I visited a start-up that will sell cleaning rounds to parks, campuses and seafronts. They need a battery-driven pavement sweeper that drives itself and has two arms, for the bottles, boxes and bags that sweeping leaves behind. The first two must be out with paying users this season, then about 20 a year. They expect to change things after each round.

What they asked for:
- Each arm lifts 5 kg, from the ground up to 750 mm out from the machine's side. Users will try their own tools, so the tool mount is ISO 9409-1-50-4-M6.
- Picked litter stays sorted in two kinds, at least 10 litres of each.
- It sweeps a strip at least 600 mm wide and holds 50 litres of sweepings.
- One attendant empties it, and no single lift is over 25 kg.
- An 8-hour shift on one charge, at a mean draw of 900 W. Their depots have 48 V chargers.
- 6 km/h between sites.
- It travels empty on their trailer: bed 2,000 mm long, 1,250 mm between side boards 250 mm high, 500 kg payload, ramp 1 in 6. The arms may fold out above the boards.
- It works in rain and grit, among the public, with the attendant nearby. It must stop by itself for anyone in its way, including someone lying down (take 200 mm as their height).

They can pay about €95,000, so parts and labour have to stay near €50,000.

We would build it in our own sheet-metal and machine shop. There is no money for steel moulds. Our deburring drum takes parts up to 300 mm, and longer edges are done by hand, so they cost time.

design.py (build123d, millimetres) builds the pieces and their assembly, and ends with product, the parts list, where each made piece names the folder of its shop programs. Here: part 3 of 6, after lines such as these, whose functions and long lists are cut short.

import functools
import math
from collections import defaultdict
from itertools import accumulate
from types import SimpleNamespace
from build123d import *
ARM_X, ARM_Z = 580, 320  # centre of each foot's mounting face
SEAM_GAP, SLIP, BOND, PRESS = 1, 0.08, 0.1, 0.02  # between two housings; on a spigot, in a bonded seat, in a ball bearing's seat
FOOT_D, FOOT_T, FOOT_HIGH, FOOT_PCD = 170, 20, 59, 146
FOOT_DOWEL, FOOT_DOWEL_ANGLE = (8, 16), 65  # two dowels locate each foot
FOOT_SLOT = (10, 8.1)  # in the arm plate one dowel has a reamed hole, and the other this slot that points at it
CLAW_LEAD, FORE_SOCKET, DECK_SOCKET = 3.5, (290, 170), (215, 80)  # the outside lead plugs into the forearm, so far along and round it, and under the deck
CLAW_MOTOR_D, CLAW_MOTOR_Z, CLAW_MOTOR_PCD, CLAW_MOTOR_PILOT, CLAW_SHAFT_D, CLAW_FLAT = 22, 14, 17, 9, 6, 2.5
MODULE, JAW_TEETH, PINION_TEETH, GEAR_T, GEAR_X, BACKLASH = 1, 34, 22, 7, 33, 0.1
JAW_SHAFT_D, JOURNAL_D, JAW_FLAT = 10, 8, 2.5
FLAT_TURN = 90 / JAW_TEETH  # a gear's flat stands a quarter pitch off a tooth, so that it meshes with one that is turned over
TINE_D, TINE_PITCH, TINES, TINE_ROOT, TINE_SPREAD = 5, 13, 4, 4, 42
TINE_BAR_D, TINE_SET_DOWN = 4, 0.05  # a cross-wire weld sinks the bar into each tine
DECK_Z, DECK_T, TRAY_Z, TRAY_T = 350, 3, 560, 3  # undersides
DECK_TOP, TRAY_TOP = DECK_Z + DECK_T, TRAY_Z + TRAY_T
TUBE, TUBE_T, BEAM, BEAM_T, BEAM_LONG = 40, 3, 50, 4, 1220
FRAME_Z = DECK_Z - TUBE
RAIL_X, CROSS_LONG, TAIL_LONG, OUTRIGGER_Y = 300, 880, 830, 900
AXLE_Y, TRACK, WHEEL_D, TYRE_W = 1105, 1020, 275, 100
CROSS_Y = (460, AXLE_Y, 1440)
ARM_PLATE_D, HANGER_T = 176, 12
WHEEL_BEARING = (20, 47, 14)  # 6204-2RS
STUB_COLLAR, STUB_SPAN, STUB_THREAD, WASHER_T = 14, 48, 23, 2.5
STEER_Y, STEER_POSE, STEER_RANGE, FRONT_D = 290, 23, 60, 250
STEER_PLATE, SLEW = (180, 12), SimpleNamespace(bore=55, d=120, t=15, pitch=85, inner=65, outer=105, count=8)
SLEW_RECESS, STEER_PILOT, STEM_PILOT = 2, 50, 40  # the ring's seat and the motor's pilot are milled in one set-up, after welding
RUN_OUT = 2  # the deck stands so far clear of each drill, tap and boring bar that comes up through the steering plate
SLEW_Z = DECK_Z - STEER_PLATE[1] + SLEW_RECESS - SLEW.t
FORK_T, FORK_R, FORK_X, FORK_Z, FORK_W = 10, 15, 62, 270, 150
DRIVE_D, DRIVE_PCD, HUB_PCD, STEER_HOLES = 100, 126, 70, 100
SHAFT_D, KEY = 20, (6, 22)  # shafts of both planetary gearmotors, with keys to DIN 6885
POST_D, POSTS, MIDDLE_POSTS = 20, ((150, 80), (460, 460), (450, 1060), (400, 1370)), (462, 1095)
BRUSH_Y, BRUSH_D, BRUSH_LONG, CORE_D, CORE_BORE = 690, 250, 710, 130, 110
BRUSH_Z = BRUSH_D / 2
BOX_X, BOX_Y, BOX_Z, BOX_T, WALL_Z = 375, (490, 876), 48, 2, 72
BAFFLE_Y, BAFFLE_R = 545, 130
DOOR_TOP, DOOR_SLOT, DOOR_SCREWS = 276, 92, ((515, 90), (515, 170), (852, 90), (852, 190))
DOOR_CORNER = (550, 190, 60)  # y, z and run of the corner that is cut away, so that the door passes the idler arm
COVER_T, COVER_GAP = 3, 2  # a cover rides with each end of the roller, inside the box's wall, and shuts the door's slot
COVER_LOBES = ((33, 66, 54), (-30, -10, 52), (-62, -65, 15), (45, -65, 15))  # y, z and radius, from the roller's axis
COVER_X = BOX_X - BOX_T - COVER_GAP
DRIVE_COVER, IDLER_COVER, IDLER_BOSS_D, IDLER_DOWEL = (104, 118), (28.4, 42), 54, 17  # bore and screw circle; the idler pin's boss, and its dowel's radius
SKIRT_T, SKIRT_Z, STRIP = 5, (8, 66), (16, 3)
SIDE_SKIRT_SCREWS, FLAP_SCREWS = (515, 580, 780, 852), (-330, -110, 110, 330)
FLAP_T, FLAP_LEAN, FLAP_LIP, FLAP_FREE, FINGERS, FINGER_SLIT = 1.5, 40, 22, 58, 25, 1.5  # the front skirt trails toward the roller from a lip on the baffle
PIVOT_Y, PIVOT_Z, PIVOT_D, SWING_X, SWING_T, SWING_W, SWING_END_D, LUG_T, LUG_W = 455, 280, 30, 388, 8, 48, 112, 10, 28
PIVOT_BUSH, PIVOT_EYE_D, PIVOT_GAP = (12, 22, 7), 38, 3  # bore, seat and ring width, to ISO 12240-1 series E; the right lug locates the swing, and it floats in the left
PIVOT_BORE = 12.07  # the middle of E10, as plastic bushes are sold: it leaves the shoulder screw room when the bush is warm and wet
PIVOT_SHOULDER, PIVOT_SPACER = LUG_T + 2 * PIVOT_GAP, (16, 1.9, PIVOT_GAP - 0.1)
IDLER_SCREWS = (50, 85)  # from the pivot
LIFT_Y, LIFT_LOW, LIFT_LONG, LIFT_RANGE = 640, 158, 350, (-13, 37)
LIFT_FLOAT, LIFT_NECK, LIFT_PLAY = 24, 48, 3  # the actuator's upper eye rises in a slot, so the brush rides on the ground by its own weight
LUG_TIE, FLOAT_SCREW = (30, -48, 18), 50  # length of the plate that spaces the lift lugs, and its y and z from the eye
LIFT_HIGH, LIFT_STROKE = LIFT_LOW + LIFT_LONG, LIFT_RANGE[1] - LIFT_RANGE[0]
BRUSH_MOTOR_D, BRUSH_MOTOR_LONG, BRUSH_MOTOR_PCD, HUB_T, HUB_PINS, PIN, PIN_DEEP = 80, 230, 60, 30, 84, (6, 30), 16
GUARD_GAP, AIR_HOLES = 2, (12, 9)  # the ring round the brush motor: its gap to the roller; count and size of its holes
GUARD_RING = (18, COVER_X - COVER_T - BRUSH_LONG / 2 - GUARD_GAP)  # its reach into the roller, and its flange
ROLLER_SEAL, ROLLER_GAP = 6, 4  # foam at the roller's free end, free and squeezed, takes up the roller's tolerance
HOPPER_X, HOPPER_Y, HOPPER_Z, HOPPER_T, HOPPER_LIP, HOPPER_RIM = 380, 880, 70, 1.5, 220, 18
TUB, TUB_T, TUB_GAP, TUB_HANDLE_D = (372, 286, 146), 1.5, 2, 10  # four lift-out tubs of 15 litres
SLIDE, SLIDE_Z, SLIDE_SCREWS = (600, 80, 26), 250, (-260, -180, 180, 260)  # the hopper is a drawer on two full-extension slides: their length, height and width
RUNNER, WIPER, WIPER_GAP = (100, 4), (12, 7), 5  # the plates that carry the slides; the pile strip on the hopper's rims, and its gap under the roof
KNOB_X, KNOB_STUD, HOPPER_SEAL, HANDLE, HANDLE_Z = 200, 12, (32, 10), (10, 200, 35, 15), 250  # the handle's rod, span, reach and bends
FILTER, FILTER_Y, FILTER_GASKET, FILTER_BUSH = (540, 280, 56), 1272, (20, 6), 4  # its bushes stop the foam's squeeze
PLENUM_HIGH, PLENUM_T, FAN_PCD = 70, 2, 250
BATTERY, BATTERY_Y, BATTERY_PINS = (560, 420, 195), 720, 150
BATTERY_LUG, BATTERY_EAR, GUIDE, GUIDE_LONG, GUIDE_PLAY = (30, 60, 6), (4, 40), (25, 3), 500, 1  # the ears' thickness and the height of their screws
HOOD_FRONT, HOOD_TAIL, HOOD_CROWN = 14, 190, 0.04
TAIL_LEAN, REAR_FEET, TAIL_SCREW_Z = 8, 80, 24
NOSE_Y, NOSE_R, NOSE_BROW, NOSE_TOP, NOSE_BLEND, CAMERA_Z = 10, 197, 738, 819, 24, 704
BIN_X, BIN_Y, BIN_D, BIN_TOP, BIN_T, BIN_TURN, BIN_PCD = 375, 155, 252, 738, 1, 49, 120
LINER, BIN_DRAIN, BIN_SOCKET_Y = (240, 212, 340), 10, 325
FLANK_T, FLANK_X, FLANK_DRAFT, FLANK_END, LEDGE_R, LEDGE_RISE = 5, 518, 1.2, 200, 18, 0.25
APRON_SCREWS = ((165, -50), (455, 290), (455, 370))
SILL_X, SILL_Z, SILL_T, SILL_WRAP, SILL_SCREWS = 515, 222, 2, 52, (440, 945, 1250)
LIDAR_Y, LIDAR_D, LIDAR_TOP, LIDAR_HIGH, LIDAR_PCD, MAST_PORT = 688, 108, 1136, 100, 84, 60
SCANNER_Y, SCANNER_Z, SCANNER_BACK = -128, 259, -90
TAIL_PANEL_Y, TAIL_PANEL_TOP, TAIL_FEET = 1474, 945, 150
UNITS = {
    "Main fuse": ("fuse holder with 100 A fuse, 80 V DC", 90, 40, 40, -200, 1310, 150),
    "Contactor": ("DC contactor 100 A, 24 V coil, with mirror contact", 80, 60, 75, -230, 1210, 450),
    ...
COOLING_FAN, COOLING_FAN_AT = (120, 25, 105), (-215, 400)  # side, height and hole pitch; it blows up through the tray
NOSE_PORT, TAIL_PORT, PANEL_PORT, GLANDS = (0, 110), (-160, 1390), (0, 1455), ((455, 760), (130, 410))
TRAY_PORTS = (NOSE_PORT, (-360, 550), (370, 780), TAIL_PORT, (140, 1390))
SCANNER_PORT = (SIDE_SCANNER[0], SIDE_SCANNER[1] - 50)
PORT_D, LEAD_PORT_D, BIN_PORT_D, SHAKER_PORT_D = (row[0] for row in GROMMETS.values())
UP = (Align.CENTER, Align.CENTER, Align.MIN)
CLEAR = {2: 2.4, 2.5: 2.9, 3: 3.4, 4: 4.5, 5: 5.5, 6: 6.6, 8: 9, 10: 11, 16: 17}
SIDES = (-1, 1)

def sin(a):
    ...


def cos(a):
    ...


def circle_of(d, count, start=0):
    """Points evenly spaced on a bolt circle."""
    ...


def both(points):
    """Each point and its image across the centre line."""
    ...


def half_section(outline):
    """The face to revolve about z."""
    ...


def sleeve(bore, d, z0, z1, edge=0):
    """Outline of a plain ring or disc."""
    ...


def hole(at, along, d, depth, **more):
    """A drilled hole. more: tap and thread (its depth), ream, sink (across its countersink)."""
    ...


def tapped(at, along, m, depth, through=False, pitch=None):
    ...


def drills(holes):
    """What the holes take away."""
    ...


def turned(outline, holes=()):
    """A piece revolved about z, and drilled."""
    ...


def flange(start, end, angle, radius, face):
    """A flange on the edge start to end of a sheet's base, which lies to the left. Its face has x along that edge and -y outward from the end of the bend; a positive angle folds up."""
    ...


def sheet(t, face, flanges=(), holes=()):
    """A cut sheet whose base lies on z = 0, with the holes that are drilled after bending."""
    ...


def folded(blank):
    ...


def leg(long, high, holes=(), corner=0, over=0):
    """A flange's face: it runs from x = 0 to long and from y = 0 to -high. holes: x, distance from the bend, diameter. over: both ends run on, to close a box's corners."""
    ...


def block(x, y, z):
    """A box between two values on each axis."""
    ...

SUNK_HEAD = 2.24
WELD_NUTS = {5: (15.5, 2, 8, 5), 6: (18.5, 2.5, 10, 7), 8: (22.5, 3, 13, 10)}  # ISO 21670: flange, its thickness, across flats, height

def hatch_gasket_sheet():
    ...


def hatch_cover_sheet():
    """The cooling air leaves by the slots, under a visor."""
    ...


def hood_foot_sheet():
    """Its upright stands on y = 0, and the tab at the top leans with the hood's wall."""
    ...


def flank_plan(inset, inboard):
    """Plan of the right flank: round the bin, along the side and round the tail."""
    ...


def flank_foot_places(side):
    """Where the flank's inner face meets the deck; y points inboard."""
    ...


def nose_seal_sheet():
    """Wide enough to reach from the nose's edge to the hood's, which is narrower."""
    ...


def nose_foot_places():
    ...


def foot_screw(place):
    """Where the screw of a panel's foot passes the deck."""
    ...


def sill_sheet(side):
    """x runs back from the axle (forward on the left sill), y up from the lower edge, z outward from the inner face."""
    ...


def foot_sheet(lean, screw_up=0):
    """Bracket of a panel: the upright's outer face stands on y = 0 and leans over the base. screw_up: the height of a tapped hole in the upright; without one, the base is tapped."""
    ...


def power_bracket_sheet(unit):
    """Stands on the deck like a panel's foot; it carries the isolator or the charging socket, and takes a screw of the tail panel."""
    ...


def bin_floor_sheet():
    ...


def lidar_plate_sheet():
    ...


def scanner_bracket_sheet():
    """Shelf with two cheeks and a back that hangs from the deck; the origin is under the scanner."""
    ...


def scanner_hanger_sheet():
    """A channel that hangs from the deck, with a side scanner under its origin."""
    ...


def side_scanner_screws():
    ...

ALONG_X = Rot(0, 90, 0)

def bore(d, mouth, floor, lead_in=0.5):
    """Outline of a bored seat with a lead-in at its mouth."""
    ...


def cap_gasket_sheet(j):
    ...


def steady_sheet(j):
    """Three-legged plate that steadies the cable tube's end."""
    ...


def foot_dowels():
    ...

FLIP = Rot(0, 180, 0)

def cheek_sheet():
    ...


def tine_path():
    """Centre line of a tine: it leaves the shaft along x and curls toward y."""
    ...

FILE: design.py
def tine_bar_place():
    straight = tine_path()[2]
    return Pos(straight @ 0.3 + (straight % 0.3).cross(Vector(0, 0, 1)) * ((TINE_D + TINE_BAR_D) / 2 - TINE_SET_DOWN))


TINE_BAR_LONG = (TINES - 1) * TINE_PITCH + 8


def gear_outline(teeth, bore_d):
    r, tip = bore_d / 2, MODULE * (teeth + 2) / 2
    return [(r, 0, 0.3), (tip, 0), (tip, GEAR_T), (r, GEAR_T, 0.3)]


def flat_bore(d, flat, turn=0):
    """Fits a shaft and its flat, which looks to +x or is turned from there."""
    with BuildSketch() as face:
        Circle(d / 2)
        split(bisect_by=Plane.YZ.rotated((0, 0, turn)).offset(flat + BOND / 4), keep=Keep.BOTTOM)
    return face.sketch


JAW_BORE, PINION_BORE = (JOURNAL_D, JAW_FLAT, FLAT_TURN), (CLAW_SHAFT_D + 0.02, CLAW_FLAT)


def make_gear(teeth, shaft):
    """Involute spur gear with a tooth on +x."""
    bore_d = 2 * shaft[1]
    pitch = MODULE * teeth / 2
    base, tip, root = pitch * cos(20), pitch + MODULE, pitch - 1.25 * MODULE
    roll = lambda r: math.degrees(math.sqrt(max((r / base) ** 2 - 1, 0)) - math.acos(min(base / r, 1)))
    half = lambda r: 90 / teeth - math.degrees(BACKLASH / 2 / pitch) + roll(pitch) - roll(r)
    radii = [root + (tip - root) * k / 4 for k in range(5)]
    with BuildPart() as gear:
        with BuildSketch():
            Polygon(*[(r * cos(k * 360 / teeth + s * half(r)), r * sin(k * 360 / teeth + s * half(r))) for k in range(teeth) for s in SIDES for r in radii[::-s]], align=None)
        extrude(amount=GEAR_T)
        add(turned([(0, 0), (bore_d / 2 + 0.3, 0), (bore_d / 2, 0.3), (bore_d / 2, GEAR_T - 0.3), (bore_d / 2 + 0.3, GEAR_T), (0, GEAR_T)]), mode=Mode.SUBTRACT)
        extrude(flat_bore(*shaft), amount=GEAR_T, dir=(0, 0, 1), mode=Mode.SUBTRACT)
    return gear.part

# ================================================================ frame
DOWN = (0, 0, -1)
RAILS = {"Front rail": (-BEAM / 2, CROSS_Y[0] - TUBE / 2), "Middle rail": (CROSS_Y[0] + TUBE / 2, CROSS_Y[1] - TUBE / 2), "Rear rail": (CROSS_Y[1] + TUBE / 2, CROSS_Y[2] - TUBE / 2)}
KNOB_Z, OUTRIGGER_LONG = FRAME_Z + TUBE / 2, (TAIL_LONG - TUBE) / 2 - RAIL_X


def make_box_tube(side, wall, long, holes=()):
    """Square tube along x, from 0."""
    with BuildPart() as tube:
        with BuildSketch(Plane.YZ):
            RectangleRounded(side, side, wall + 1)
            RectangleRounded(side - 2 * wall, side - 2 * wall, 1, mode=Mode.SUBTRACT)
        extrude(amount=long)
        if holes:
            add(drills(holes), mode=Mode.SUBTRACT)
    return tube.part


def make_rail(name):
    return make_box_tube(TUBE, TUBE_T, RAILS[name][1] - RAILS[name][0])


def tail_tube_holes():
    return [hole((TAIL_LONG / 2 + s * KNOB_X, TUBE / 2, 0), (0, -1, 0), 7, TUBE_T + 3) for s in SIDES]


def arm_plate_sheet():
    """Faced, slotted and reamed after welding."""
    t = ARM_Z - FRAME_Z
    with BuildSketch() as face:
        Circle(ARM_PLATE_D / 2)
        with Locations(*circle_of(FOOT_PCD, 4, 45)):
            Circle(CLEAR[8] / 2, mode=Mode.SUBTRACT)
    return sheet(t, face.sketch, holes=[hole((*foot_dowels()[1], t), DOWN, FOOT_DOWEL[0] - 0.2, t + 1, ream=FOOT_DOWEL[0] + 0.02)])


def arm_plate_slot():
    with BuildSketch() as slot:
        with Locations(foot_dowels()[0]):
            SlotOverall(*FOOT_SLOT, rotation=FOOT_DOWEL_ANGLE)
    return slot.sketch


def hanger_sheet():
    """Carries a rear wheel; the origin is on the axle."""
    top = DECK_Z - WHEEL_D / 2
    with BuildSketch() as face:
        Polygon((-36, -36), (36, -36), (62, top), (-62, top), align=None)
        fillet(face.vertices().group_by(Axis.Y)[0], 30)
    return sheet(HANGER_T, face.sketch, holes=[hole((0, 0, HANGER_T), DOWN, 19.7, HANGER_T + 1, ream=20)])


def steer_plate_sheet():
    """The deck lies on it, so all that follows the welding is cut from below."""
    t = STEER_PLATE[1]
    with BuildSketch() as face:
        Rectangle(2 * RAIL_X - TUBE, STEER_PLATE[0])
        Circle(STEER_PILOT / 2 - 3, mode=Mode.SUBTRACT)
    circles = ((5, circle_of(SLEW.outer, SLEW.count, 22.5)), (8, circle_of(STEER_HOLES * math.sqrt(2), 4, 45)))
    return sheet(t, face.sketch, holes=[tapped((x, y, 0), (0, 0, 1), m, t + 0.5, True) for m, points in circles for x, y in points])


def floor_plan(inset):
    with BuildSketch() as plan:
        add(flank_plan(inset, 0).face() & Face.make_rect(1200, 1800).moved(Pos(0, 700)))
        mirror(about=Plane.YZ)
    return plan.sketch


def bin_places():
    return [Pos(s * BIN_X, BIN_Y, BIN_TOP) * Rot(0, 0, s * BIN_TURN) for s in SIDES]


def bin_screws(place):
    return [tuple((place * Pos(x, y, 0)).position)[:2] for x, y in circle_of(BIN_PCD, 2)]


def battery_screws():
    """y and z, from the middle of the pack's foot, of the screws in its ears."""
    return [(s * ((BATTERY[1] + BATTERY_LUG[0]) / 2 + GUIDE_PLAY), BATTERY_EAR[1]) for s in SIDES]


def battery_pins():
    return [(s * BATTERY_PINS, BATTERY_EAR[1]) for s in SIDES]


def battery_lug_sheet():
    """Stands on the deck; its hole is the origin."""
    with BuildSketch() as face:
        with Locations((0, -BATTERY_EAR[1])):
            Rectangle(*BATTERY_LUG[:2], align=(Align.CENTER, Align.MIN))
        fillet(face.vertices().group_by(Axis.Y)[-1], 5)
        Circle(CLEAR[8] / 2, mode=Mode.SUBTRACT)
    return sheet(BATTERY_LUG[2], face.sketch)


def filter_screws(y=FILTER_Y):
    return both([((FILTER[0] - FILTER_GASKET[0]) / 2, y + s * 70) for s in SIDES])


def scanner_screws():
    return both([(25, SCANNER_BACK + 16)])


def sill_screws(side):
    return [(side * (SILL_X - 2 * SILL_T - 14), y) for y in SILL_SCREWS]


def deck_nuts():
    """Thread, places, and whether they hang under the deck."""
    return ((5, both(APRON_SCREWS) + sill_screws(-1) + sill_screws(1) + scanner_screws() + filter_screws(), False), (5, [p for at in bin_places() for p in bin_screws(at)], True))


def deck_sheet():
    with BuildSketch() as face:
        add(floor_plan(8))
        with Locations((0, TAIL_PANEL_Y - SILL_T)):
            Rectangle(2 * FLANK_END, 100, align=(Align.CENTER, Align.MIN), mode=Mode.SUBTRACT)
        with Locations((0, NOSE_Y)):
            Circle(NOSE_R - 8)
        with Locations((0, FILTER_Y)):
            RectangleRounded(FILTER[0] - 2 * FILTER_GASKET[0], FILTER[1] - 2 * FILTER_GASKET[0], 10, mode=Mode.SUBTRACT)
        with Locations((0, STEER_Y)):
            Circle(STEER_PILOT / 2 + RUN_OUT, mode=Mode.SUBTRACT)
            with GridLocations(STEER_HOLES, STEER_HOLES, 2, 2):
                Circle(8 / 2 + RUN_OUT, mode=Mode.SUBTRACT)
            with Locations(*circle_of(SLEW.outer, SLEW.count, 22.5)):
                Circle(5 / 2 + RUN_OUT, mode=Mode.SUBTRACT)
        with Locations((SWING_X + SWING_T + 32, LIFT_Y)):
            RectangleRounded(114, 70, 10, mode=Mode.SUBTRACT)
        feet = [foot_screw(p) for p in flank_foot_places(-1) + flank_foot_places(1) + nose_foot_places()]
        for d, points in ((PORT_D, [NOSE_PORT]), (LEAD_PORT_D, both([SCANNER_PORT])), (CLEAR[5], feet + side_scanner_screws()), (20.3, GLANDS), (8.2, both([DECK_SOCKET])),
                          (BIN_DRAIN + 4, both([(BIN_X, BIN_Y)])), *[(CLEAR[m], points) for m, points, _ in deck_nuts()]):
            with Locations(*points):
                Circle(d / 2, mode=Mode.SUBTRACT)
    return sheet(DECK_T, face.sketch)


def unit_screws():
    return [(x + s * (long / 2 + 8), y) for _, long, _, _, x, y, _ in UNITS.values() for s in SIDES]


def cooling_fan_screws(at=COOLING_FAN_AT):
    return [(at[0] + x, at[1] + y) for x, y in circle_of(COOLING_FAN[2] * math.sqrt(2), 4, 45)]


def make_cooling_fan():
    """Frame, hub and blades as one."""
    side, high, _ = COOLING_FAN
    with BuildPart() as fan:
        with BuildSketch():
            RectangleRounded(side, side, 6)
            Circle(side / 2 - 2, mode=Mode.SUBTRACT)
            with Locations(*cooling_fan_screws((0, 0))):
                Circle(CLEAR[4] / 2, mode=Mode.SUBTRACT)
        extrude(amount=high)
        Cylinder(21, high, align=UP)
        with Locations(Pos(0, 0, high - 3), Pos(0, 0, high - 3) * Rot(0, 0, 90)):
            Box(side - 2, 4, 3, align=UP)
        with Locations((0, 0, high / 2 - 1)):
            with PolarLocations(37, 7):
                Box(36, 22, 1.2, rotation=(40, 0, 0))
    return fan.part


def post_places():
    return both(POSTS) + [(0, y) for y in MIDDLE_POSTS]


def tray_sheet():
    with BuildSketch() as face:
        add(floor_plan(22))
        with Locations((0, TAIL_PANEL_Y - SILL_T - 0.5)):
            Rectangle(2 * FLANK_END, 100, align=(Align.CENTER, Align.MIN), mode=Mode.SUBTRACT)
        with Locations(*both([(FLANK_END + 85, TAIL_PANEL_Y)])):
            Rectangle(200, 58, mode=Mode.SUBTRACT)  # the tail panel's ribs pass here
        with Locations(*both([(BIN_X, BIN_Y)])):
            Circle(BIN_D / 2 + 2, mode=Mode.SUBTRACT)
        with Locations(*both([(BIN_X + 125, 45)])):
            Rectangle(250, 300, mode=Mode.SUBTRACT)
        with Locations(*both([(BIN_X, 0)])):
            Rectangle(280, 200, mode=Mode.SUBTRACT)  # the flanks' front feet pass here
        with Locations((0, HOOD_FRONT)):
            Rectangle(1200, 200, align=(Align.CENTER, Align.MAX), mode=Mode.SUBTRACT)
        for d, points in ((PORT_D, TRAY_PORTS), (LEAD_PORT_D, [PANEL_PORT]), (CLEAR[8], post_places()), (CLEAR[5], unit_screws()),
                          (COOLING_FAN[0] - 4, [COOLING_FAN_AT]), (CLEAR[4], cooling_fan_screws()), (8.2, both([(BIN_X, BIN_SOCKET_Y)]))):
            with Locations(*points):
                Circle(d / 2, mode=Mode.SUBTRACT)
    return sheet(TRAY_T, face.sketch)


POST_LONG, MAST_LONG = TRAY_Z - DECK_TOP, LIDAR_TOP - LIDAR_HIGH - 5 - TRAY_TOP


def post_holes():
    return [tapped((0, 0, POST_LONG), DOWN, 8, 20)]


def make_post():
    return turned(sleeve(0, POST_D, 0, POST_LONG), post_holes())


def mast_holes():
    return [hole((MAST_PORT, TUBE / 2, 0), (0, -1, 0), LEAD_PORT_D, TUBE_T + 5)]


def make_unit(name):
    """A closed electrical unit with a mounting ear at each end, and ribs on its lid."""
    long, wide, high = UNITS[name][1:4]
    with BuildPart() as unit:
        Box(long, wide, high, align=UP)
        Box(long + 32, min(wide, 60), 3, align=UP)
        with Locations((0, 0, high)):
            with GridLocations(0, 20, 1, max(int(wide / 20) - 1, 1)):
                Box(long, 8, 10, mode=Mode.SUBTRACT)
        with Locations(*[(s * (long / 2 + 8), 0, 3) for s in SIDES]):
            Hole(CLEAR[5] / 2)
    return unit.part


def make_battery():
    """A sealed slide-in pack on plastic skids: ears, handles and its plug at the left end, two tapered pins at the right."""
    (long, wide, high), (ear, up) = BATTERY, BATTERY_EAR
    with BuildPart() as pack:
        with BuildSketch(Plane.XY.offset(3)):
            RectangleRounded(long, wide, 8)
        extrude(amount=high - 3)
        with GridLocations(0, wide - 80, 1, 2):
            Box(long - 20, 40, 3, align=UP)
        with Locations((-long / 2, 0, up)):
            Box(ear, wide + 2 * BATTERY_LUG[0], 40, align=(Align.MAX, Align.CENTER, Align.CENTER))
        add(drills([hole((-long / 2, y, z), (-1, 0, 0), CLEAR[8], ear + 1) for y, z in battery_screws()]), mode=Mode.SUBTRACT)
        add([Pos(long / 2, y, z) * ALONG_X * turned([(0, 0), (4.2, 0), (4.2, 8), (1.5, 16), (0, 16)]) for y, z in battery_pins()])
        with Locations((-long / 2, -100, 120)):
            Box(30, 70, 30)
        with Locations(*[(-long / 2, s * (wide / 2 - 35), 130) for s in SIDES]):
            Box(42, 12, 110, align=(Align.MAX, Align.CENTER, Align.CENTER))
            Box(30, 12, 86, align=(Align.MAX, Align.CENTER, Align.CENTER), mode=Mode.SUBTRACT)
    return pack.part


# ================================================================ wheels and steering; a wheel's z points outward from its middle plane
def make_tyre(d, rim):
    with BuildPart() as tyre:
        with BuildSketch(Plane.XZ) as profile:
            Polygon((rim / 2, 6 - TYRE_W / 2), (rim / 2 + 14, -TYRE_W / 2), (d / 2, -TYRE_W / 2), (d / 2, TYRE_W / 2), (rim / 2 + 14, TYRE_W / 2), (rim / 2, TYRE_W / 2 - 6), align=None)
            fillet(profile.vertices().group_by(Axis.X)[-1], 16)
        revolve(axis=Axis.Z)
        for s in SIDES:  # diamond tread
            with Locations(*[Rot(0, 0, a) * Pos(d / 2 - 5, 0, z) * Rot(s * 45, 0, 0) * ALONG_X for a in range(10, 360, 20) for z in (-23, 23)]):
                Box(54, 3, 8, align=UP, mode=Mode.SUBTRACT)
    return tyre.part


REAR_RIM_D, FRONT_RIM_D = 180, 184
HUB_Z = (CROSS_LONG / 2 + HANGER_T + STUB_COLLAR - TRACK / 2, CROSS_LONG / 2 + HANGER_T + STUB_COLLAR + STUB_SPAN - TRACK / 2)


def make_rear_rim():
    r, w, (low, high), seat, wide = REAR_RIM_D / 2, TYRE_W / 2 - 6, HUB_Z, WHEEL_BEARING[1] - PRESS, WHEEL_BEARING[2]
    with BuildPart() as rim:
        revolve(half_section([(seat / 2, low), (30, low), (30, 24), (r - 5, 30), (r - 5, -w), (r, -w), (r, w), (r - 1, w + 5), (r - 6, w + 5), (r - 10, 40), (34, 46), (seat / 2, 46),
                              (seat / 2, high - wide), (seat / 2 - 3, high - wide), (seat / 2 - 3, low + wide), (seat / 2, low + wide)]), Axis.Z)
        with BuildSketch(Plane.XY.offset(15)) as windows:
            with PolarLocations(58, 6):
                Trapezoid(46, 34, 62, rotation=90)
            fillet(windows.vertices(), 4)
        extrude(amount=40, mode=Mode.SUBTRACT)
    return rim.part


def make_hub_cap():
    r = WHEEL_BEARING[1] / 2
    return turned([(r - 2, 36), (r, 36), (r, 46), (r + 5, 46), (r + 4, 49), (0, 53), (0, 50), (r - 2, 47)])


def stub_outline():
    """Stub axle; z = 0 on the hanger's outer face."""
    r, end = WHEEL_BEARING[0] / 2, STUB_COLLAR + STUB_SPAN - 1
    return [(0, -HANGER_T - 25), (8, -HANGER_T - 25, 1.3), (8, 1 - HANGER_T), (r - 0.02, 1 - HANGER_T, 0.5), (r - 0.02, 0), (14, 0, 0.3), (14, STUB_COLLAR, 0.3), (r - 0.005, STUB_COLLAR), (r - 0.005, end, 0.5), (8, end), (8, end + 26, 1.3), (0, end + 26)]


def hub_holes():
    return [tapped((x, y, -10), (0, 0, 1), 10, 16, True) for x, y in circle_of(HUB_PCD, 4, 45)]


def drive_holes():
    return [hole((x, y, FORK_X + FORK_T + 10), DOWN, CLEAR[8], 11) for x, y in circle_of(DRIVE_PCD, 4, 45)]


def make_drive_case():
    """Wheel drive: gearbox inside the wheel, flange on the fork, motor and brake outside."""
    x = FORK_X + FORK_T
    with BuildPart() as case:
        add(turned([(0, 20), (25.1, 20), (25.1, 7), (DRIVE_D / 2, 7, 1), (DRIVE_D / 2, x), (72, x), (72, x + 10), (55, x + 10), (55, x + 70), (50, x + 70), (50, x + 103, 5), (0, x + 103)], drive_holes()))
        with Locations((0, 0, x + 88)):
            Cylinder(4, 80, rotation=(0, -90, 0), align=UP)  # this lever frees the brake, so that the vehicle can be pushed
    return case.part


def make_wheel_hub():
    return turned([(0, -16), (20, -16, 1), (20, -10), (47, -10), (47, 6.5), (25, 6.5), (25, 19.9), (0, 19.9)], hub_holes())


def make_front_rim():
    r, w = FRONT_RIM_D / 2, TYRE_W / 2 - 6
    holes = [hole((x, y, -18), (0, 0, 1), CLEAR[10], 9) for x, y in circle_of(HUB_PCD, 4, 45)]
    return turned([(20.05, -18), (r - 22, -18), (r - 8, -w - 5), (r - 1, -w - 5), (r, -w), (r, w), (r - 5, w), (r - 5, -10), (20.05, -10, 0.5)], holes)


def fork_sheet():
    """The crown lies on z = 0 about the steering axis, and the leg hangs at +x."""
    half, start, drop = FORK_W / 2, FORK_X - FORK_R, FORK_Z - FORK_R - FRONT_D / 2
    with BuildSketch() as crown:
        with Locations((start, 0)):
            Rectangle(start + 55, FORK_W, align=(Align.MAX, Align.CENTER))
        fillet(crown.vertices().group_by(Axis.X)[0], 50)
        Circle(STEM_PILOT / 2 + 0.15, mode=Mode.SUBTRACT)
    with BuildSketch() as hanging:
        add(leg(FORK_W, drop))
        with Locations((half, -drop)):
            Circle(half)
            Circle(DRIVE_D / 2 + 0.3, mode=Mode.SUBTRACT)
    holes = [hole((x, y, FORK_T), DOWN, CLEAR[5], FORK_T + 1) for x, y in circle_of(SLEW.inner, SLEW.count)]
    holes += [tapped((FORK_X + FORK_T, y, FRONT_D / 2 - FORK_Z + z), (-1, 0, 0), 8, FORK_T + 1, True) for y, z in circle_of(DRIVE_PCD, 4, 45)]
    return sheet(FORK_T, crown.sketch, [flange((start, -half), (start, half), -90, FORK_R, hanging.sketch)], holes)


STEM_HIGH = SLEW_Z - FORK_Z - FORK_T


def stem_outline():
    return [(SHAFT_D / 2, -4, 0.5), (STEM_PILOT / 2, -4, 0.8), (STEM_PILOT / 2, 0), (40, 0, 0.5), (40, STEM_HIGH, 0.5), (SLEW.bore / 2 - 0.02, STEM_HIGH), (SLEW.bore / 2 - 0.02, STEM_HIGH + 12, 1), (SHAFT_D / 2, STEM_HIGH + 12, 0.5)]


def stem_holes():
    return [hole((x, y, 0), (0, 0, 1), CLEAR[5], STEM_HIGH + 1) for x, y in circle_of(SLEW.inner, SLEW.count)]


KEYWAY_TO = SHAFT_D / 2 + 2.8


def keyed(outline, holes):
    with BuildPart() as hub:
        add(turned(outline, holes))
        Box(KEYWAY_TO, KEY[0], 200, align=(Align.MIN, Align.CENTER, Align.CENTER), mode=Mode.SUBTRACT)
    return hub.part


SHAFT_POCKET = [(12.05, 0), (12.05, -4.95), (15.05, -4.95), (15.05, -15.05), (0, -15.05)]  # where a gear motor's output runs in its case


def shaft_end_holes(long):
    return [tapped((0, 0, long), DOWN, 6, 16)]


def make_keyed_shaft(long):
    """A gearmotor's output with its key and tapped end; z = 0 on the gearbox's face."""
    with BuildPart() as shaft:
        revolve(half_section([(0, -15), (15, -15), (15, -5), (12, -5), (12, 1), (SHAFT_D / 2 - 0.01, 1), (SHAFT_D / 2 - 0.01, long, 0.8), (0, long)]), Axis.Z)
        with Locations((0, 0, long - 3)):
            Box(KEYWAY_TO - 0.3, KEY[0] - 0.03, KEY[1], align=(Align.MIN, Align.CENTER, Align.MAX))
        add(drills(shaft_end_holes(long)), mode=Mode.SUBTRACT)
    return shaft.part


def make_steer_motor():
    pilot = STEER_PILOT / 2 - 0.02
    with BuildPart() as motor:
        revolve(half_section([(0, -195), (36, -195, 3), (36, -165), (40, -165), (40, -85), (45, -85), (45, 0), (pilot, 0), (pilot, 9, 0.8), (SHAFT_POCKET[0][0], 9), *SHAFT_POCKET[1:]]), Axis.Z)
        with BuildSketch():
            RectangleRounded(STEER_HOLES + 22, STEER_HOLES + 22, 10)
            Circle(20, mode=Mode.SUBTRACT)
            with GridLocations(STEER_HOLES, STEER_HOLES, 2, 2):
                Circle(CLEAR[8] / 2, mode=Mode.SUBTRACT)
        extrude(amount=-10)
    return motor.part


def slew_holes():
    return [tapped((x, y, 0), (0, 0, 1), 5, SLEW.t, True) for x, y in circle_of(SLEW.inner, SLEW.count)]


def make_slew_ring(outer):
    r, t = SLEW.pitch / 2, SLEW.t
    if not outer:
        return turned([(SLEW.bore / 2, 0, 0.5), (r - 2, 0), (r - 2, t / 2 - 4), (r + 1.95, t / 2), (r - 2, t / 2 + 4), (r - 2, t - 0.5), (SLEW.bore / 2, t - 0.5)], slew_holes())
    holes = [hole((x, y, 0), (0, 0, 1), d, deep) for x, y in circle_of(SLEW.outer, SLEW.count, 22.5) for d, deep in ((CLEAR[5], t + 1), (9.5, 5.4))]
    return turned([(r - 1.95, 0.5), (SLEW.d / 2, 0.5, 0.5), (SLEW.d / 2, t), (r - 1.95, t), (r - 1.95, t / 2 + 4), (r + 2, t / 2), (r - 1.95, t / 2 - 4)], holes)


RUNNER_X, SLIDE_Y = HOPPER_X + SLIDE[2], HOPPER_Y + SLIDE[0] / 2
RUNNER_LONG = CROSS_Y[2] + TUBE / 2 - HOPPER_Y - 1
HOPPER_BACK = CROSS_Y[2] + TUBE / 2
SKIRT_SCREW_Z = SKIRT_Z[1] - STRIP[0] / 2


def brush_box_sheet():
    """Roof over brush and hopper, with the brush's two sides hanging from it; the roller passes through their arches."""
    t, (front, back), bend = BOX_T, BOX_Y, 2 * BOX_T
    half, long, high = BOX_X - bend, back - front, FRAME_Z - bend - WALL_Z
    with BuildSketch() as roof:
        with Locations((0, front)):
            Rectangle(2 * half, long + bend, align=(Align.CENTER, Align.MIN))
        with Locations((0, back + bend)):
            Rectangle(2 * (RUNNER_X + 2 * RUNNER[1]), HOPPER_BACK - 1 - back - bend, align=(Align.CENTER, Align.MIN))
        with Locations((0, FILTER_Y)):
            RectangleRounded(FILTER[0] + 8, FILTER[1] + 8, 3, mode=Mode.SUBTRACT)
    sides = []
    for s in SIDES:
        along = lambda y: y - front if s > 0 else back - y
        with BuildSketch() as wall:
            add(leg(long, high, [(along(y), FRAME_Z - bend - z, CLEAR[5]) for y, z in DOOR_SCREWS]))
            with Locations((along(BRUSH_Y), BRUSH_Z - WALL_Z - high - 50)):
                SlotCenterToCenter(100, BRUSH_D + 20, rotation=90, mode=Mode.SUBTRACT)
        sides.append(flange(*[(s * half, front), (s * half, back)][::s], -90, t, wall.sketch))
    return sheet(t, roof.sketch, sides)


def flap_place():
    """On the underside of the baffle's lip, level with its screws; z points outward."""
    along = FLAP_LIP - STRIP[0] / 2
    return Pos(0, BAFFLE_Y + 2 * BOX_T * (1 - cos(FLAP_LEAN)) + along * sin(FLAP_LEAN), BOX_Z + STRIP[0] / 2 * cos(FLAP_LEAN)) * Rot(90 + FLAP_LEAN, 0, 0)

def baffle_sheet():
    """The bristles throw forward; this wall turns the dirt up and over the roller into the hopper. Its top lies on z = 0."""
    half, start = BOX_X - BOX_T, BAFFLE_Y + BAFFLE_R
    drop = FRAME_Z - BOX_T - BAFFLE_R - BOX_Z - FLAP_LIP * cos(FLAP_LEAN) - 2 * BOX_T * sin(FLAP_LEAN)
    with BuildSketch() as tab:
        with Locations((0, start)):
            Rectangle(2 * half, 30, align=(Align.CENTER, Align.MIN))
    wall = flange((-half, start), (half, start), -90, BAFFLE_R - BOX_T, leg(2 * half, drop))
    wall.flanges = [flange((0, -drop), (2 * half, -drop), -FLAP_LEAN, BOX_T, leg(2 * half, FLAP_LIP, [(half + x, FLAP_LIP - STRIP[0] / 2, CLEAR[4]) for x in FLAP_SCREWS]))]
    return sheet(BOX_T, tab.sketch, [wall])


def door_sheet():
    """Closes an arch and carries a skirt; x is the vehicle's y and y its z. The slot follows the roller as it lifts."""
    (front, back), (y, z, run) = BOX_Y, DOOR_CORNER
    with BuildSketch() as face:
        Polygon((front, BOX_Z), (back, BOX_Z), (back, DOOR_TOP), (y + run, DOOR_TOP), (y, z), (front, z), align=None)
        fillet(face.vertices(), 5)
        with Locations((BRUSH_Y + 7, BRUSH_Z + 15)):
            SlotCenterToCenter(76, DOOR_SLOT, rotation=60, mode=Mode.SUBTRACT)
        with Locations((BRUSH_Y - 6, BRUSH_Z - 18)):
            Rectangle(DOOR_SLOT + 12, 100, align=(Align.CENTER, Align.MAX), mode=Mode.SUBTRACT)
        with Locations((BRUSH_Y, BRUSH_Z)):
            Rectangle(DOOR_SLOT, 100, align=(Align.CENTER, Align.MAX), mode=Mode.SUBTRACT)
        for m, points in ((5, DOOR_SCREWS), (4, [(y, SKIRT_SCREW_Z) for y in SIDE_SKIRT_SCREWS])):
            with Locations(*points):
                Circle(CLEAR[m] / 2, mode=Mode.SUBTRACT)
    return sheet(BOX_T, face.sketch)


def cover_screws(pcd):
    return circle_of(pcd, 3, 60)


def slot_cover_sheet(bore_d, pcd):
    """Laps the door's slot with a new roller and with a worn one; the origin is on the roller's axis."""
    normals = []
    for (y0, z0, r0), (y1, z1, r1) in zip(COVER_LOBES, (*COVER_LOBES[1:], COVER_LOBES[0])):
        normals.append(math.degrees(math.atan2(z1 - z0, y1 - y0) - math.acos((r0 - r1) / math.hypot(y1 - y0, z1 - z0))))
    with BuildSketch() as face:
        with BuildLine():
            arcs = []
            for (y, z, r), start, end in zip(COVER_LOBES, (normals[-1], *normals), normals):
                arcs.append(CenterArc((y, z), r, start, (end - start) % 360))
            for before, arc in zip((arcs[-1], *arcs), arcs):
                Line(before @ 1, arc @ 0)
        make_face()
        Circle(bore_d / 2, mode=Mode.SUBTRACT)
    return sheet(COVER_T, face.sketch, holes=[hole((x, y, COVER_T), DOWN, CLEAR[3], COVER_T + 1, sink=SUNK_HEAD * 3) for x, y in cover_screws(pcd)])


def strip_sheet(t, low, high, ends, screws):
    """A skirt or its clamp strip; y = 0 is the row of screws."""
    with BuildSketch() as face:
        with Locations((ends[0], low)):
            Rectangle(ends[1] - ends[0], high - low, align=(Align.MIN, Align.MIN))
        with Locations(*[(x, 0) for x in screws]):
            Circle(CLEAR[4] / 2, mode=Mode.SUBTRACT)
    return sheet(t, face.sketch)


def skirt_sheet(ends, screws):
    return strip_sheet(SKIRT_T, SKIRT_Z[0] - SKIRT_SCREW_Z, STRIP[0] / 2, ends, screws)


def clamp_sheet(ends, screws):
    return strip_sheet(STRIP[1], -STRIP[0] / 2, STRIP[0] / 2, ends, screws)


FLAP_ENDS = (5 - BOX_X, BOX_X - 5)


def front_skirt_sheet():
    """A one-way flap: 0.03 N from ahead lifts a finger 20 mm, the inrushing air helps, and what the bristles throw presses it onto the road."""
    with BuildSketch() as face:
        add(strip_sheet(FLAP_T, -STRIP[0] / 2 - FLAP_FREE, STRIP[0] / 2, FLAP_ENDS, FLAP_SCREWS).face)
        with Locations((0, -STRIP[0] / 2 - FLAP_FREE)):
            with GridLocations(2 * FLAP_ENDS[1] / FINGERS, 0, FINGERS - 1, 1):
                SlotOverall(2 * FLAP_FREE, FINGER_SLIT, rotation=90, mode=Mode.SUBTRACT)
    return sheet(FLAP_T, face.sketch)


SWING = Vector(BRUSH_Y - PIVOT_Y, BRUSH_Z - PIVOT_Z)  # in a swing arm, x is the vehicle's y and y its z, both from the pivot


def idler_screws():
    return [tuple(SWING.normalized() * at)[:2] for at in IDLER_SCREWS]


def swing_bar(start, end):
    with BuildSketch() as bar:
        SlotCenterPoint((Vector(start) + Vector(end)) / 2, end, SWING_W)
    return bar.sketch


def drive_arm_sheet():
    with BuildSketch() as face:
        add(swing_bar((0, 0), SWING))
        Circle(PIVOT_D / 2 + 0.1, mode=Mode.SUBTRACT)
        with Locations(SWING):
            Circle(SWING_END_D / 2)
            Circle(8, mode=Mode.SUBTRACT)
            with Locations(*circle_of(BRUSH_MOTOR_PCD, 4, 45)):
                Circle(CLEAR[6] / 2, mode=Mode.SUBTRACT)
    return sheet(SWING_T, face.sketch, holes=[tapped((LIFT_Y - PIVOT_Y, LIFT_LOW - PIVOT_Z, SWING_T), DOWN, 8, SWING_T + 1, True)])


def idler_arm_sheet():
    """Ends short of the roller, which slides out past it."""
    with BuildSketch() as face:
        add(swing_bar((0, 0), idler_screws()[1]))
        Circle(PIVOT_D / 2 + 0.1, mode=Mode.SUBTRACT)
    return sheet(SWING_T, face.sketch, holes=[tapped((x, y, SWING_T), DOWN, 8, SWING_T + 1, True) for x, y in idler_screws()])


def idler_plate_sheet():
    with BuildSketch() as face:
        add(swing_bar(idler_screws()[0], SWING))
        with Locations(SWING):
            Circle(SWING_END_D / 2)
            Circle(CLEAR[10] / 2, mode=Mode.SUBTRACT)
        with Locations(*idler_screws()):
            Circle(CLEAR[8] / 2, mode=Mode.SUBTRACT)
    return sheet(SWING_T, face.sketch, holes=[hole((SWING.X + IDLER_DOWEL, SWING.Y, SWING_T), DOWN, 6.2, SWING_T + 1)])


PIVOT_HALF = SWING_X + SWING_T


def pivot_holes():
    return [tapped((0, 0, s * PIVOT_HALF), (0, 0, -s), 10, 20) for s in SIDES]


def pivot_lug_sheet():
    """Hangs from the frame; its eye is at the origin."""
    with BuildSketch() as face:
        Rectangle(LUG_W, FRAME_Z - PIVOT_Z, align=(Align.CENTER, Align.MIN))
        Circle(PIVOT_EYE_D / 2)
    return sheet(LUG_T, face.sketch, holes=[hole((0, 0, LUG_T), DOWN, PIVOT_BUSH[1] - 0.25, LUG_T + 1, ream=PIVOT_BUSH[1], sink=PIVOT_BUSH[1] + 1)])


def make_pivot_bush():
    """Its ball tilts in its ring, so the two lugs needn't stand in line; both as one."""
    (_, d, wide), bore_d, face = PIVOT_BUSH, PIVOT_BORE, PIVOT_SPACER[0] / 2
    low, high = (LUG_T - wide) / 2, (LUG_T + wide) / 2
    return turned([(bore_d / 2, 0, 0.3), (face, 0), (face + 1, low), (d / 2, low, 0.5), (d / 2, high, 0.5), (face + 1, high), (face, LUG_T), (bore_d / 2, LUG_T, 0.3)])


def lift_lug_sheet():
    """One of a pair that stands over the front cross tube and reaches back to the actuator's eye, which hangs at the origin."""
    front, foot, r = CROSS_Y[0] - TUBE / 2 - LIFT_Y, DECK_TOP - LIFT_HIGH, 16
    with BuildSketch() as face:
        Polygon((front, foot), (front + 50, foot), (front + 50, -70), (-40, -r), (r, -r), (r, LIFT_FLOAT + r), (-40, LIFT_FLOAT + r), (front, -r), align=None)
        fillet(face.vertices().filter_by(lambda v: v.Y > foot + 1), r - 2)
        with Locations((0, LIFT_FLOAT / 2)):
            SlotOverall(LIFT_FLOAT + 10, 10.4, rotation=90, mode=Mode.SUBTRACT)
    return sheet(LUG_T, face.sketch)


LIFT_ROD_D = 19


def lug_tie_sheet():
    with BuildSketch() as face:
        Rectangle(LIFT_ROD_D + 2 * LIFT_PLAY, LUG_TIE[0])
    return sheet(LUG_T, face.sketch)


def make_lift_case():
    """Linear actuator; z runs from the upper eye down its rod, and the pins lie along x."""
    low, high = 160 - LIFT_RANGE[0], 140 - LIFT_RANGE[1]
    with BuildPart() as case:
        revolve(half_section([(0, -12), (LIFT_ROD_D / 2, -12), (LIFT_ROD_D / 2, LIFT_NECK), (19, LIFT_NECK), (19, 235), (LIFT_ROD_D / 2 + 0.1, 235), (LIFT_ROD_D / 2 + 0.1, low), (13.1, low), (13.1, high), (0, high)]), Axis.Z)
        with BuildSketch(Plane.XY.offset(LIFT_NECK)):
            SlotCenterPoint((-21, 0), (0, 0), 42)
        extrude(amount=36)
        with Locations((-42, 0, LIFT_NECK + 36)):
            Cylinder(19, 85, align=UP)
        add(drills([hole((10, 0, 0), (-1, 0, 0), 10.1, 21)]), mode=Mode.SUBTRACT)
    return case.part


def make_lift_rod():
    return turned([(0, 140), (13, 140), (13, 160), (LIFT_ROD_D / 2, 160), (LIFT_ROD_D / 2, LIFT_LONG + 12), (0, LIFT_LONG + 12)], [hole((10, 0, LIFT_LONG), (-1, 0, 0), 10.1, 21)])


def brush_motor_holes():
    return [tapped((x, y, -BRUSH_MOTOR_LONG), (0, 0, 1), 6, 14, True) for x, y in circle_of(BRUSH_MOTOR_PCD, 4, 45)]


def make_brush_motor():
    r = BRUSH_MOTOR_D / 2
    return turned([(0, -BRUSH_MOTOR_LONG), (r, -BRUSH_MOTOR_LONG, 1), (r, 0, 1), *SHAFT_POCKET], brush_motor_holes())


def guard_ring_outline():
    """Sits on the brush motor and shuts the roller's mouth with a labyrinth; z = 0 on the flange's inner face."""
    r, spigot = BRUSH_MOTOR_D / 2 + 0.1, CORE_BORE / 2 - GUARD_GAP
    return [(r, -GUARD_RING[0], 2), (spigot, -GUARD_RING[0], 1.5), (spigot, 0), (CORE_D / 2, 0, 0.5), (CORE_D / 2, GUARD_RING[1], 1), (r, GUARD_RING[1], 0.8)]


def guard_ring_holes():
    """The fan draws clean air in through these, along the motor and out of the roller's core."""
    count, d = AIR_HOLES
    air = [hole((x, y, GUARD_RING[1]), DOWN, d, sum(GUARD_RING) + 1) for x, y in circle_of((BRUSH_MOTOR_D + CORE_BORE) / 2 - GUARD_GAP, count, 180 / count)]
    cover = [tapped((x, y, GUARD_RING[1]), DOWN, 3, 6.5) for x, y in cover_screws(DRIVE_COVER[1])]
    return air + cover + [tapped((CORE_D / 2, 0, GUARD_RING[1] / 2), (-1, 0, 0), 6, (CORE_D - BRUSH_MOTOR_D) / 2 + 0.5, True)]


def drive_hub_outline():
    return sleeve(SHAFT_D, CORE_BORE - 0.6, 0, HUB_T, 0.8)


def pin_holes(z):
    """For the two pins that key a hub to the roller."""
    return [hole((x, y, z), DOWN, PIN[0], PIN_DEEP) for x, y in circle_of(HUB_PINS, 2, 90)]


IDLER_HUB_T = 26
DRIVE_RINGS = (SWING_X - BRUSH_MOTOR_LONG - 1 - HUB_T - 14, IDLER_HUB_T - BRUSH_LONG / 2)


def make_roller():
    """A hollow core with two drive rings inside; z is the vehicle's x."""
    half = BRUSH_LONG / 2
    with BuildPart() as roller:
        revolve(half_section(sleeve(CORE_BORE, CORE_D, -half, half)), Axis.Z)
        for z, side in zip(DRIVE_RINGS, (1, -1)):  # a ring of funnels, so that the pins find a pair by themselves
            revolve(half_section(sleeve(60, CORE_BORE, z, z + 14)), Axis.Z)
            add(drills([hole((x, y, z + 7 + 7 * side), (0, 0, -side), PIN[0] + 0.5, 15, sink=18) for x, y in circle_of(HUB_PINS, 12)]), mode=Mode.SUBTRACT)
        vents = circle_of(CORE_D, AIR_HOLES[0], 180 / AIR_HOLES[0])
        add(drills([hole((x, y, SWING_X - BRUSH_MOTOR_LONG + 10), (-x, -y, 0), AIR_HOLES[1], 12) for x, y in vents]), mode=Mode.SUBTRACT)
        with BuildSketch():
            with PolarLocations(CORE_D / 2 - 1, 12):
                Polygon((0, -3), ((BRUSH_D - CORE_D) / 2 + 0.6, -9), ((BRUSH_D - CORE_D) / 2 + 0.6, 9), (0, 3), align=None)
        extrude(amount=half - 3, both=True)
    return roller.part


IDLER_X = BRUSH_LONG / 2 + ROLLER_GAP
IDLER_COLLAR = PIVOT_HALF - IDLER_X + 6


def idler_hub_outline():
    """Slides into the roller's free end, up to z = 0."""
    seat, wide, r = (WHEEL_BEARING[1] - PRESS) / 2, WHEEL_BEARING[2], (CORE_BORE - 0.6) / 2
    return [(seat, -6, 0.5), (CORE_D / 2, -6, 0.5), (CORE_D / 2, 0), (r, 0), (r, IDLER_HUB_T, 1.5), (seat - 3, IDLER_HUB_T, 0.5), (seat - 3, 6 + wide), (seat, 6 + wide)]


def roller_seal_sheet():
    with BuildSketch() as face:
        Circle(CORE_D / 2)
        Circle(CORE_BORE / 2, mode=Mode.SUBTRACT)
    return sheet(ROLLER_SEAL, face.sketch)


IDLER_BOSS = PIVOT_HALF - COVER_X


def idler_pin_outline():
    """Its boss reaches through the door's slot and carries the cover."""
    r, boss, end = WHEEL_BEARING[0] / 2 - 0.005, IDLER_BOSS_D / 2, IDLER_COLLAR + WHEEL_BEARING[2] + 1
    return [(0, 0), (boss, 0, 0.5), (boss, IDLER_BOSS, 0.5), (14, IDLER_BOSS), (14, IDLER_COLLAR, 0.3), (r, IDLER_COLLAR), (r, end, 0.8), (0, end)]


def idler_pin_holes():
    cover = [tapped((x, y, IDLER_BOSS), DOWN, 3, 6.5) for x, y in cover_screws(IDLER_COVER[1])]
    return [tapped((0, 0, 0), (0, 0, 1), 10, 20), hole((IDLER_DOWEL, 0, 0), (0, 0, 1), 5.8, 9, ream=5.97), *cover]


def make_angle(long):
    """Equal angle along x; its corner lies on the axis."""
    with BuildPart() as angle:
        with BuildSketch(Plane.YZ):
            for w, h in (GUIDE, GUIDE[::-1]):
                Rectangle(w, h, align=(Align.MIN, Align.MIN))
        extrude(amount=long)
    return angle.part


def runner_sheet():
    """Hangs from the roof under the frame's tubes; the origin is the middle of its slide."""
    with BuildSketch() as face:
        with Locations((HOPPER_Y - SLIDE_Y, FRAME_Z - BOX_T - SLIDE_Z)):
            Rectangle(RUNNER_LONG, RUNNER[0], align=(Align.MIN, Align.MAX))
        fillet(face.vertices().group_by(Axis.Y)[0], 8)
        with Locations(*[(y, 0) for y in SLIDE_SCREWS]):
            Circle(CLEAR[5] / 2, mode=Mode.SUBTRACT)
    return sheet(RUNNER[1], face.sketch)


SLIDE_TONGUE, SLIDE_NECK, SLIDE_STOP = (70, 4, 8), 24, 10


def slide_holes():
    return [tapped((x, 0, SLIDE[2] / 2), DOWN, 5, SLIDE[2] / 2 - SLIDE_TONGUE[1], True) for x in SLIDE_SCREWS]


def make_slide_rail():
    """The fixed member, and turned end for end the moving one."""
    wide, low, high = SLIDE_TONGUE
    with BuildPart() as rail:
        with Locations((0, 0, low)):
            Box(SLIDE[0], wide, high - low, align=UP)
            Box(SLIDE[0], SLIDE_NECK, SLIDE[2] / 2 - low, align=UP)
        add(block((SLIDE_STOP, 2 * SLIDE_STOP), (-SLIDE_STOP, SLIDE_STOP), (low / 2 + 0.2, low)))
        add(drills(slide_holes()), mode=Mode.SUBTRACT)
    return rail.part


def make_slide_beam():
    """The middle member; it runs half the way on each rail, between stops."""
    (long, tall, thick), (wide, low, high) = SLIDE, SLIDE_TONGUE
    with BuildPart() as beam:
        Box(long, tall, thick - 4)
        for side in (Location(), FLIP):
            with Locations(side * Pos(0, 0, low - 0.1)):
                Box(long, wide + 0.2, high - low + 0.2, align=UP, mode=Mode.SUBTRACT)
            with Locations(side * Pos(0, 0, low / 2)):
                Box(long, wide - 10, thick, align=UP, mode=Mode.SUBTRACT)
            add([side * block((x, x + SLIDE_STOP), (-SLIDE_STOP, SLIDE_STOP), (low / 2, low - 0.2)) for x in (-long / 2, 2 * SLIDE_STOP)])
    return beam.part


def make_hopper_wiper():
    with BuildPart() as strip:
        Box(WIPER[0], RUNNER_LONG - 8, WIPER[1], align=(Align.CENTER, Align.MAX, Align.MIN))
    return strip.part


HOPPER_END = HOPPER_BACK + WELD_NUTS[6][3]  # the back is drawn up against the knobs' nuts
REAR_SKIRT_Z = 100  # its screws on the hopper's lip


def hopper_sheet():
    """Open box on the floor z = 0, with a lip toward the brush, two rims that roof the slides, and a tall back; the bend reliefs drain it. Its thin sides give to the runners' spacing."""
    t = HOPPER_T
    bend, over = 2 * t, 3 * t - 0.3
    half, front, back = HOPPER_X - bend, HOPPER_Y + bend, HOPPER_END + t - bend
    long, wide, high = back - front - 2 * bend, 2 * (half - bend), FRAME_Z - BOX_T - WIPER_GAP - HOPPER_Z - 2 * bend
    with BuildSketch() as floor:
        with Locations((0, front)):
            Rectangle(2 * half, back - front, align=(Align.CENTER, Align.MIN))
    screws = lambda s: [(SLIDE_Y + y - front - bend if s > 0 else back - bend - SLIDE_Y - y, SLIDE_Z - HOPPER_Z - bend, CLEAR[5]) for y in SLIDE_SCREWS]
    sides = [flange(*[(s * half, front + bend), (s * half, back - bend)][::s], 90, t, leg(long, high, screws(s), over=over)) for s in SIDES]
    for side in sides:
        side.flanges = [flange((0, -high), (long, -high), -90, t, leg(long, HOPPER_RIM, corner=4))]
    lip = leg(wide, HOPPER_LIP - HOPPER_Z - bend, [(wide / 2 + x, REAR_SKIRT_Z - HOPPER_Z - bend, CLEAR[4]) for x in FLAP_SCREWS], over=over)
    tall = leg(wide, KNOB_Z + 15 - HOPPER_Z - bend, [(wide / 2 + s * KNOB_X, KNOB_Z - HOPPER_Z - bend, CLEAR[6]) for s in SIDES], 5, over)
    return sheet(t, floor.sketch, [*sides, flange((-wide / 2, front), (wide / 2, front), 90, t, lip), flange((wide / 2, back), (-wide / 2, back), 90, t, tall)])


def tub_sheet():
    """Open box on the floor z = 0; full of grit it weighs under 25 kg."""
    t = TUB_T
    bend, half, deep = 2 * t, TUB[0] / 2 - 2 * t, TUB[1] / 2 - 2 * t
    with BuildSketch() as floor:
        Rectangle(2 * half, 2 * deep)
    wall = lambda reach: leg(2 * (reach - bend), TUB[2] - bend, corner=3, over=3 * t - 0.3)
    sides = [flange(*[(s * half, bend - deep), (s * half, deep - bend)][::s], 90, t, wall(deep)) for s in SIDES]
    return sheet(t, floor.sketch, sides + [flange(*[(half - bend, s * deep), (bend - half, s * deep)][::s], 90, t, wall(half)) for s in SIDES])


TUB_HANDLE_LONG = TUB[1] - 2 * TUB_T


def rear_skirt_sheet():
    return strip_sheet(SKIRT_T, SKIRT_Z[0] - REAR_SKIRT_Z, STRIP[0] / 2, FLAP_ENDS, FLAP_SCREWS)


def hopper_seal_sheet():
    with BuildSketch() as face:
        Rectangle(2 * HOPPER_X - 4, HOPPER_SEAL[0])
        with Locations(*both([(KNOB_X, 0)])):
            Circle(WELD_NUTS[6][0] / 2 + 0.5, mode=Mode.SUBTRACT)
    return sheet(HOPPER_SEAL[1], face.sketch)


def make_hopper_handle():
    d, span, reach, radius = HANDLE
    with BuildPart() as handle:
        with BuildLine() as path:
            FilletPolyline((-span / 2, 0), (-span / 2, reach), (span / 2, reach), (span / 2, 0), radius=radius)
        with BuildSketch(Plane.XZ):
            with Locations((-span / 2, 0)):
                Circle(d / 2)
        sweep(path=path.line)
    return handle.part


def make_knob():
    with BuildPart() as knob:
        revolve(half_section([(0, -KNOB_STUD), (3, -KNOB_STUD), (3, 0), (8, 0), (8, 12), (20, 14), (20, 25, 2), (0, 25)]), Axis.Z)
        with PolarLocations(22, 6):
            Cylinder(6, 60, mode=Mode.SUBTRACT)
    return knob.part


def shaker_holes():
    return [tapped((s * 36, 0, FILTER[2]), DOWN, 4, 10, True) for s in SIDES]


def make_filter():
    with BuildPart() as panel:
        Box(*FILTER, align=UP)
        with Locations(*[(s * (FILTER[0] / 4 + 8), 0, FILTER[2]) for s in SIDES]):
            with GridLocations(22, 0, 9, 1):
                Box(12, FILTER[1] - 2 * FILTER_GASKET[0], 90, mode=Mode.SUBTRACT)  # pleats
        with Locations(*filter_screws(0)):
            Cylinder(4.5, FILTER[2] + FILTER_BUSH, align=UP)
            Hole(CLEAR[5] / 2)
        add(drills(shaker_holes()), mode=Mode.SUBTRACT)
    return panel.part


def filter_gasket_sheet():
    wide, t = FILTER_GASKET
    with BuildSketch() as face:
        Rectangle(*FILTER[:2])
        RectangleRounded(FILTER[0] - 2 * wide, FILTER[1] - 2 * wide, 10, mode=Mode.SUBTRACT)
        with Locations(*filter_screws(0)):
            Circle(4.5, mode=Mode.SUBTRACT)
    return sheet(t, face.sketch)


def make_shaker():
    with BuildPart() as shaker:
        Box(86, 26, 4, align=UP)
        with Locations((0, 0, 19)):
            Cylinder(17, 56, rotation=(0, 90, 0))
        with Locations((-36, 0, 4), (36, 0, 4)):
            Hole(CLEAR[4] / 2)
    return shaker.part


def plenum_sheet():
    """Clean side of the filter, open downward and welded tight on the deck; its top lies on z = 0."""
    t = PLENUM_T
    bend, half, deep = 2 * t, FILTER[0] / 2, FILTER[1] / 2
    with BuildSketch() as top:
        Rectangle(2 * half, 2 * deep)
        Circle(70, mode=Mode.SUBTRACT)
        with Locations((TAIL_PORT[0], TAIL_PORT[1] - FILTER_Y)):
            Circle(SHAKER_PORT_D / 2, mode=Mode.SUBTRACT)
        with Locations(*circle_of(FAN_PCD, 4, 45)):
            Circle(CLEAR[5] / 2, mode=Mode.SUBTRACT)
    wall = lambda reach: leg(2 * (reach - bend), PLENUM_HIGH - bend, over=3 * t - 0.3)
    sides = [flange(*[(s * half, bend - deep), (s * half, deep - bend)][::s], -90, t, wall(deep)) for s in SIDES]
    return sheet(t, top.sketch, sides + [flange(*[(half - bend, s * deep), (bend - half, s * deep)][::s], -90, t, wall(half)) for s in SIDES])


def make_fan_case():
    """Radial blower: it draws from below and blows to +y."""
    with BuildPart() as case:
        with BuildSketch():
            Circle(112)
            with Locations((0, 0)):
                Rectangle(150, 170, align=(Align.CENTER, Align.MIN))
        extrude(amount=92)
        Cylinder(FAN_PCD / 2 + 8, 3, align=UP)
        with BuildSketch(Plane.XY.offset(3)):
            Circle(109)
            Rectangle(144, 171, align=(Align.CENTER, Align.MIN))
        extrude(amount=86, mode=Mode.SUBTRACT)
        Cylinder(68, 3, align=UP, mode=Mode.SUBTRACT)
        revolve(half_section(sleeve(12.1, 70, 45, 90)), Axis.Z)
        with Locations((0, 168, 0)):
            with GridLocations(9, 0, 15, 1):
                Box(1.5, 4, 92, align=UP)  # finger guard
        add(drills([hole((x, y, 3), DOWN, CLEAR[5], 4) for x, y in circle_of(FAN_PCD, 4, 45)]), mode=Mode.SUBTRACT)
    return case.part


def make_impeller():
    with BuildPart() as wheel:
        revolve(half_section([(0, 41), (38, 41), (38, 78), (95, 78), (95, 81), (36, 81), (36, 44.9), (6, 44.9), (6, 80), (0, 80)]), Axis.Z)
        with Locations((0, 0, 8)):
            with PolarLocations(72, 7):
                Box(52, 2, 71, rotation=(0, 0, 40), align=UP)
    return wheel.part


# ================================================================ sheet pieces
def make_steady_plate(j):
    return folded(steady_sheet(j))


def make_cap_gasket(j):
    return folded(cap_gasket_sheet(j))


def make_claw_cheek():
    return folded(cheek_sheet())


def make_arm_plate():
    blank = arm_plate_sheet()
    with BuildPart() as plate:
        add(folded(blank))
        extrude(arm_plate_slot(), amount=blank.t, mode=Mode.SUBTRACT)
    return plate.part


def make_hanger():
    return folded(hanger_sheet())


def make_steering_plate():
    with BuildPart() as plate:
        add(folded(steer_plate_sheet()))
        revolve(half_section(bore(SLEW.d + 0.04, 0, SLEW_RECESS)), Axis.Z, mode=Mode.SUBTRACT)
        revolve(half_section(bore(STEER_PILOT, SLEW_RECESS, STEER_PLATE[1] + 1)), Axis.Z, mode=Mode.SUBTRACT)
    return plate.part


def make_pivot_lug():
    return folded(pivot_lug_sheet())


def make_lift_lug():
    return folded(lift_lug_sheet())


def make_lug_tie():
    return folded(lug_tie_sheet())


def make_drive_cover():
    return folded(slot_cover_sheet(*DRIVE_COVER))


def make_idler_cover():
    return folded(slot_cover_sheet(*IDLER_COVER))


def make_runner():
    return folded(runner_sheet())


def make_brush_box():
    return folded(brush_box_sheet())


def make_deck():
    return folded(deck_sheet())


def make_tray():
    return folded(tray_sheet())


def make_lidar_plate():
    return folded(lidar_plate_sheet())


def make_hood_foot():
    return folded(hood_foot_sheet())


def make_hood_rear_foot():
    return folded(foot_sheet(TAIL_LEAN, TAIL_SCREW_Z))


def make_tail_foot():
    return folded(foot_sheet(0, TAIL_SCREW_Z))


def make_flank_foot():
    return folded(foot_sheet(FLANK_DRAFT))


def make_nose_foot():
    return folded(foot_sheet(0))


def make_fork():
    return folded(fork_sheet())


def make_idler_arm():
    return folded(idler_arm_sheet())


def make_idler_plate():
    return folded(idler_plate_sheet())


def make_drive_arm():
    return folded(drive_arm_sheet())


def make_baffle():
    return folded(baffle_sheet())


def make_brush_door():
    return folded(door_sheet())


def make_side_skirt():
    return folded(skirt_sheet(BOX_Y, SIDE_SKIRT_SCREWS))


def make_side_strip():
    return folded(clamp_sheet(BOX_Y, SIDE_SKIRT_SCREWS))


def make_front_skirt():
    return folded(front_skirt_sheet())


def make_cross_strip():
    return folded(clamp_sheet(FLAP_ENDS, FLAP_SCREWS))


def make_rear_skirt():
    return folded(rear_skirt_sheet())


def make_hopper_seal():
    return folded(hopper_seal_sheet())


def make_roller_seal():
    return folded(roller_seal_sheet())


def make_filter_gasket():
    return folded(filter_gasket_sheet())


def make_hopper():
    return folded(hopper_sheet())


def make_tub():
    return folded(tub_sheet())


def make_battery_lug():
    return folded(battery_lug_sheet())


def make_hatch_cover():
    return folded(hatch_cover_sheet())


def make_hatch_gasket():
    return folded(hatch_gasket_sheet())


def make_nose_seal():
    return folded(nose_seal_sheet())


def make_plenum():
    return folded(plenum_sheet())


def make_bin_floor():
    return folded(bin_floor_sheet())


def make_scanner_bracket():
    return folded(scanner_bracket_sheet())


def make_scanner_hanger():
    return folded(scanner_hanger_sheet())


def make_isolator_bracket():
    return folded(power_bracket_sheet("Isolator"))


def make_socket_bracket():
    return folded(power_bracket_sheet("Charging socket"))


def make_left_sill():
    return folded(sill_sheet(-1))
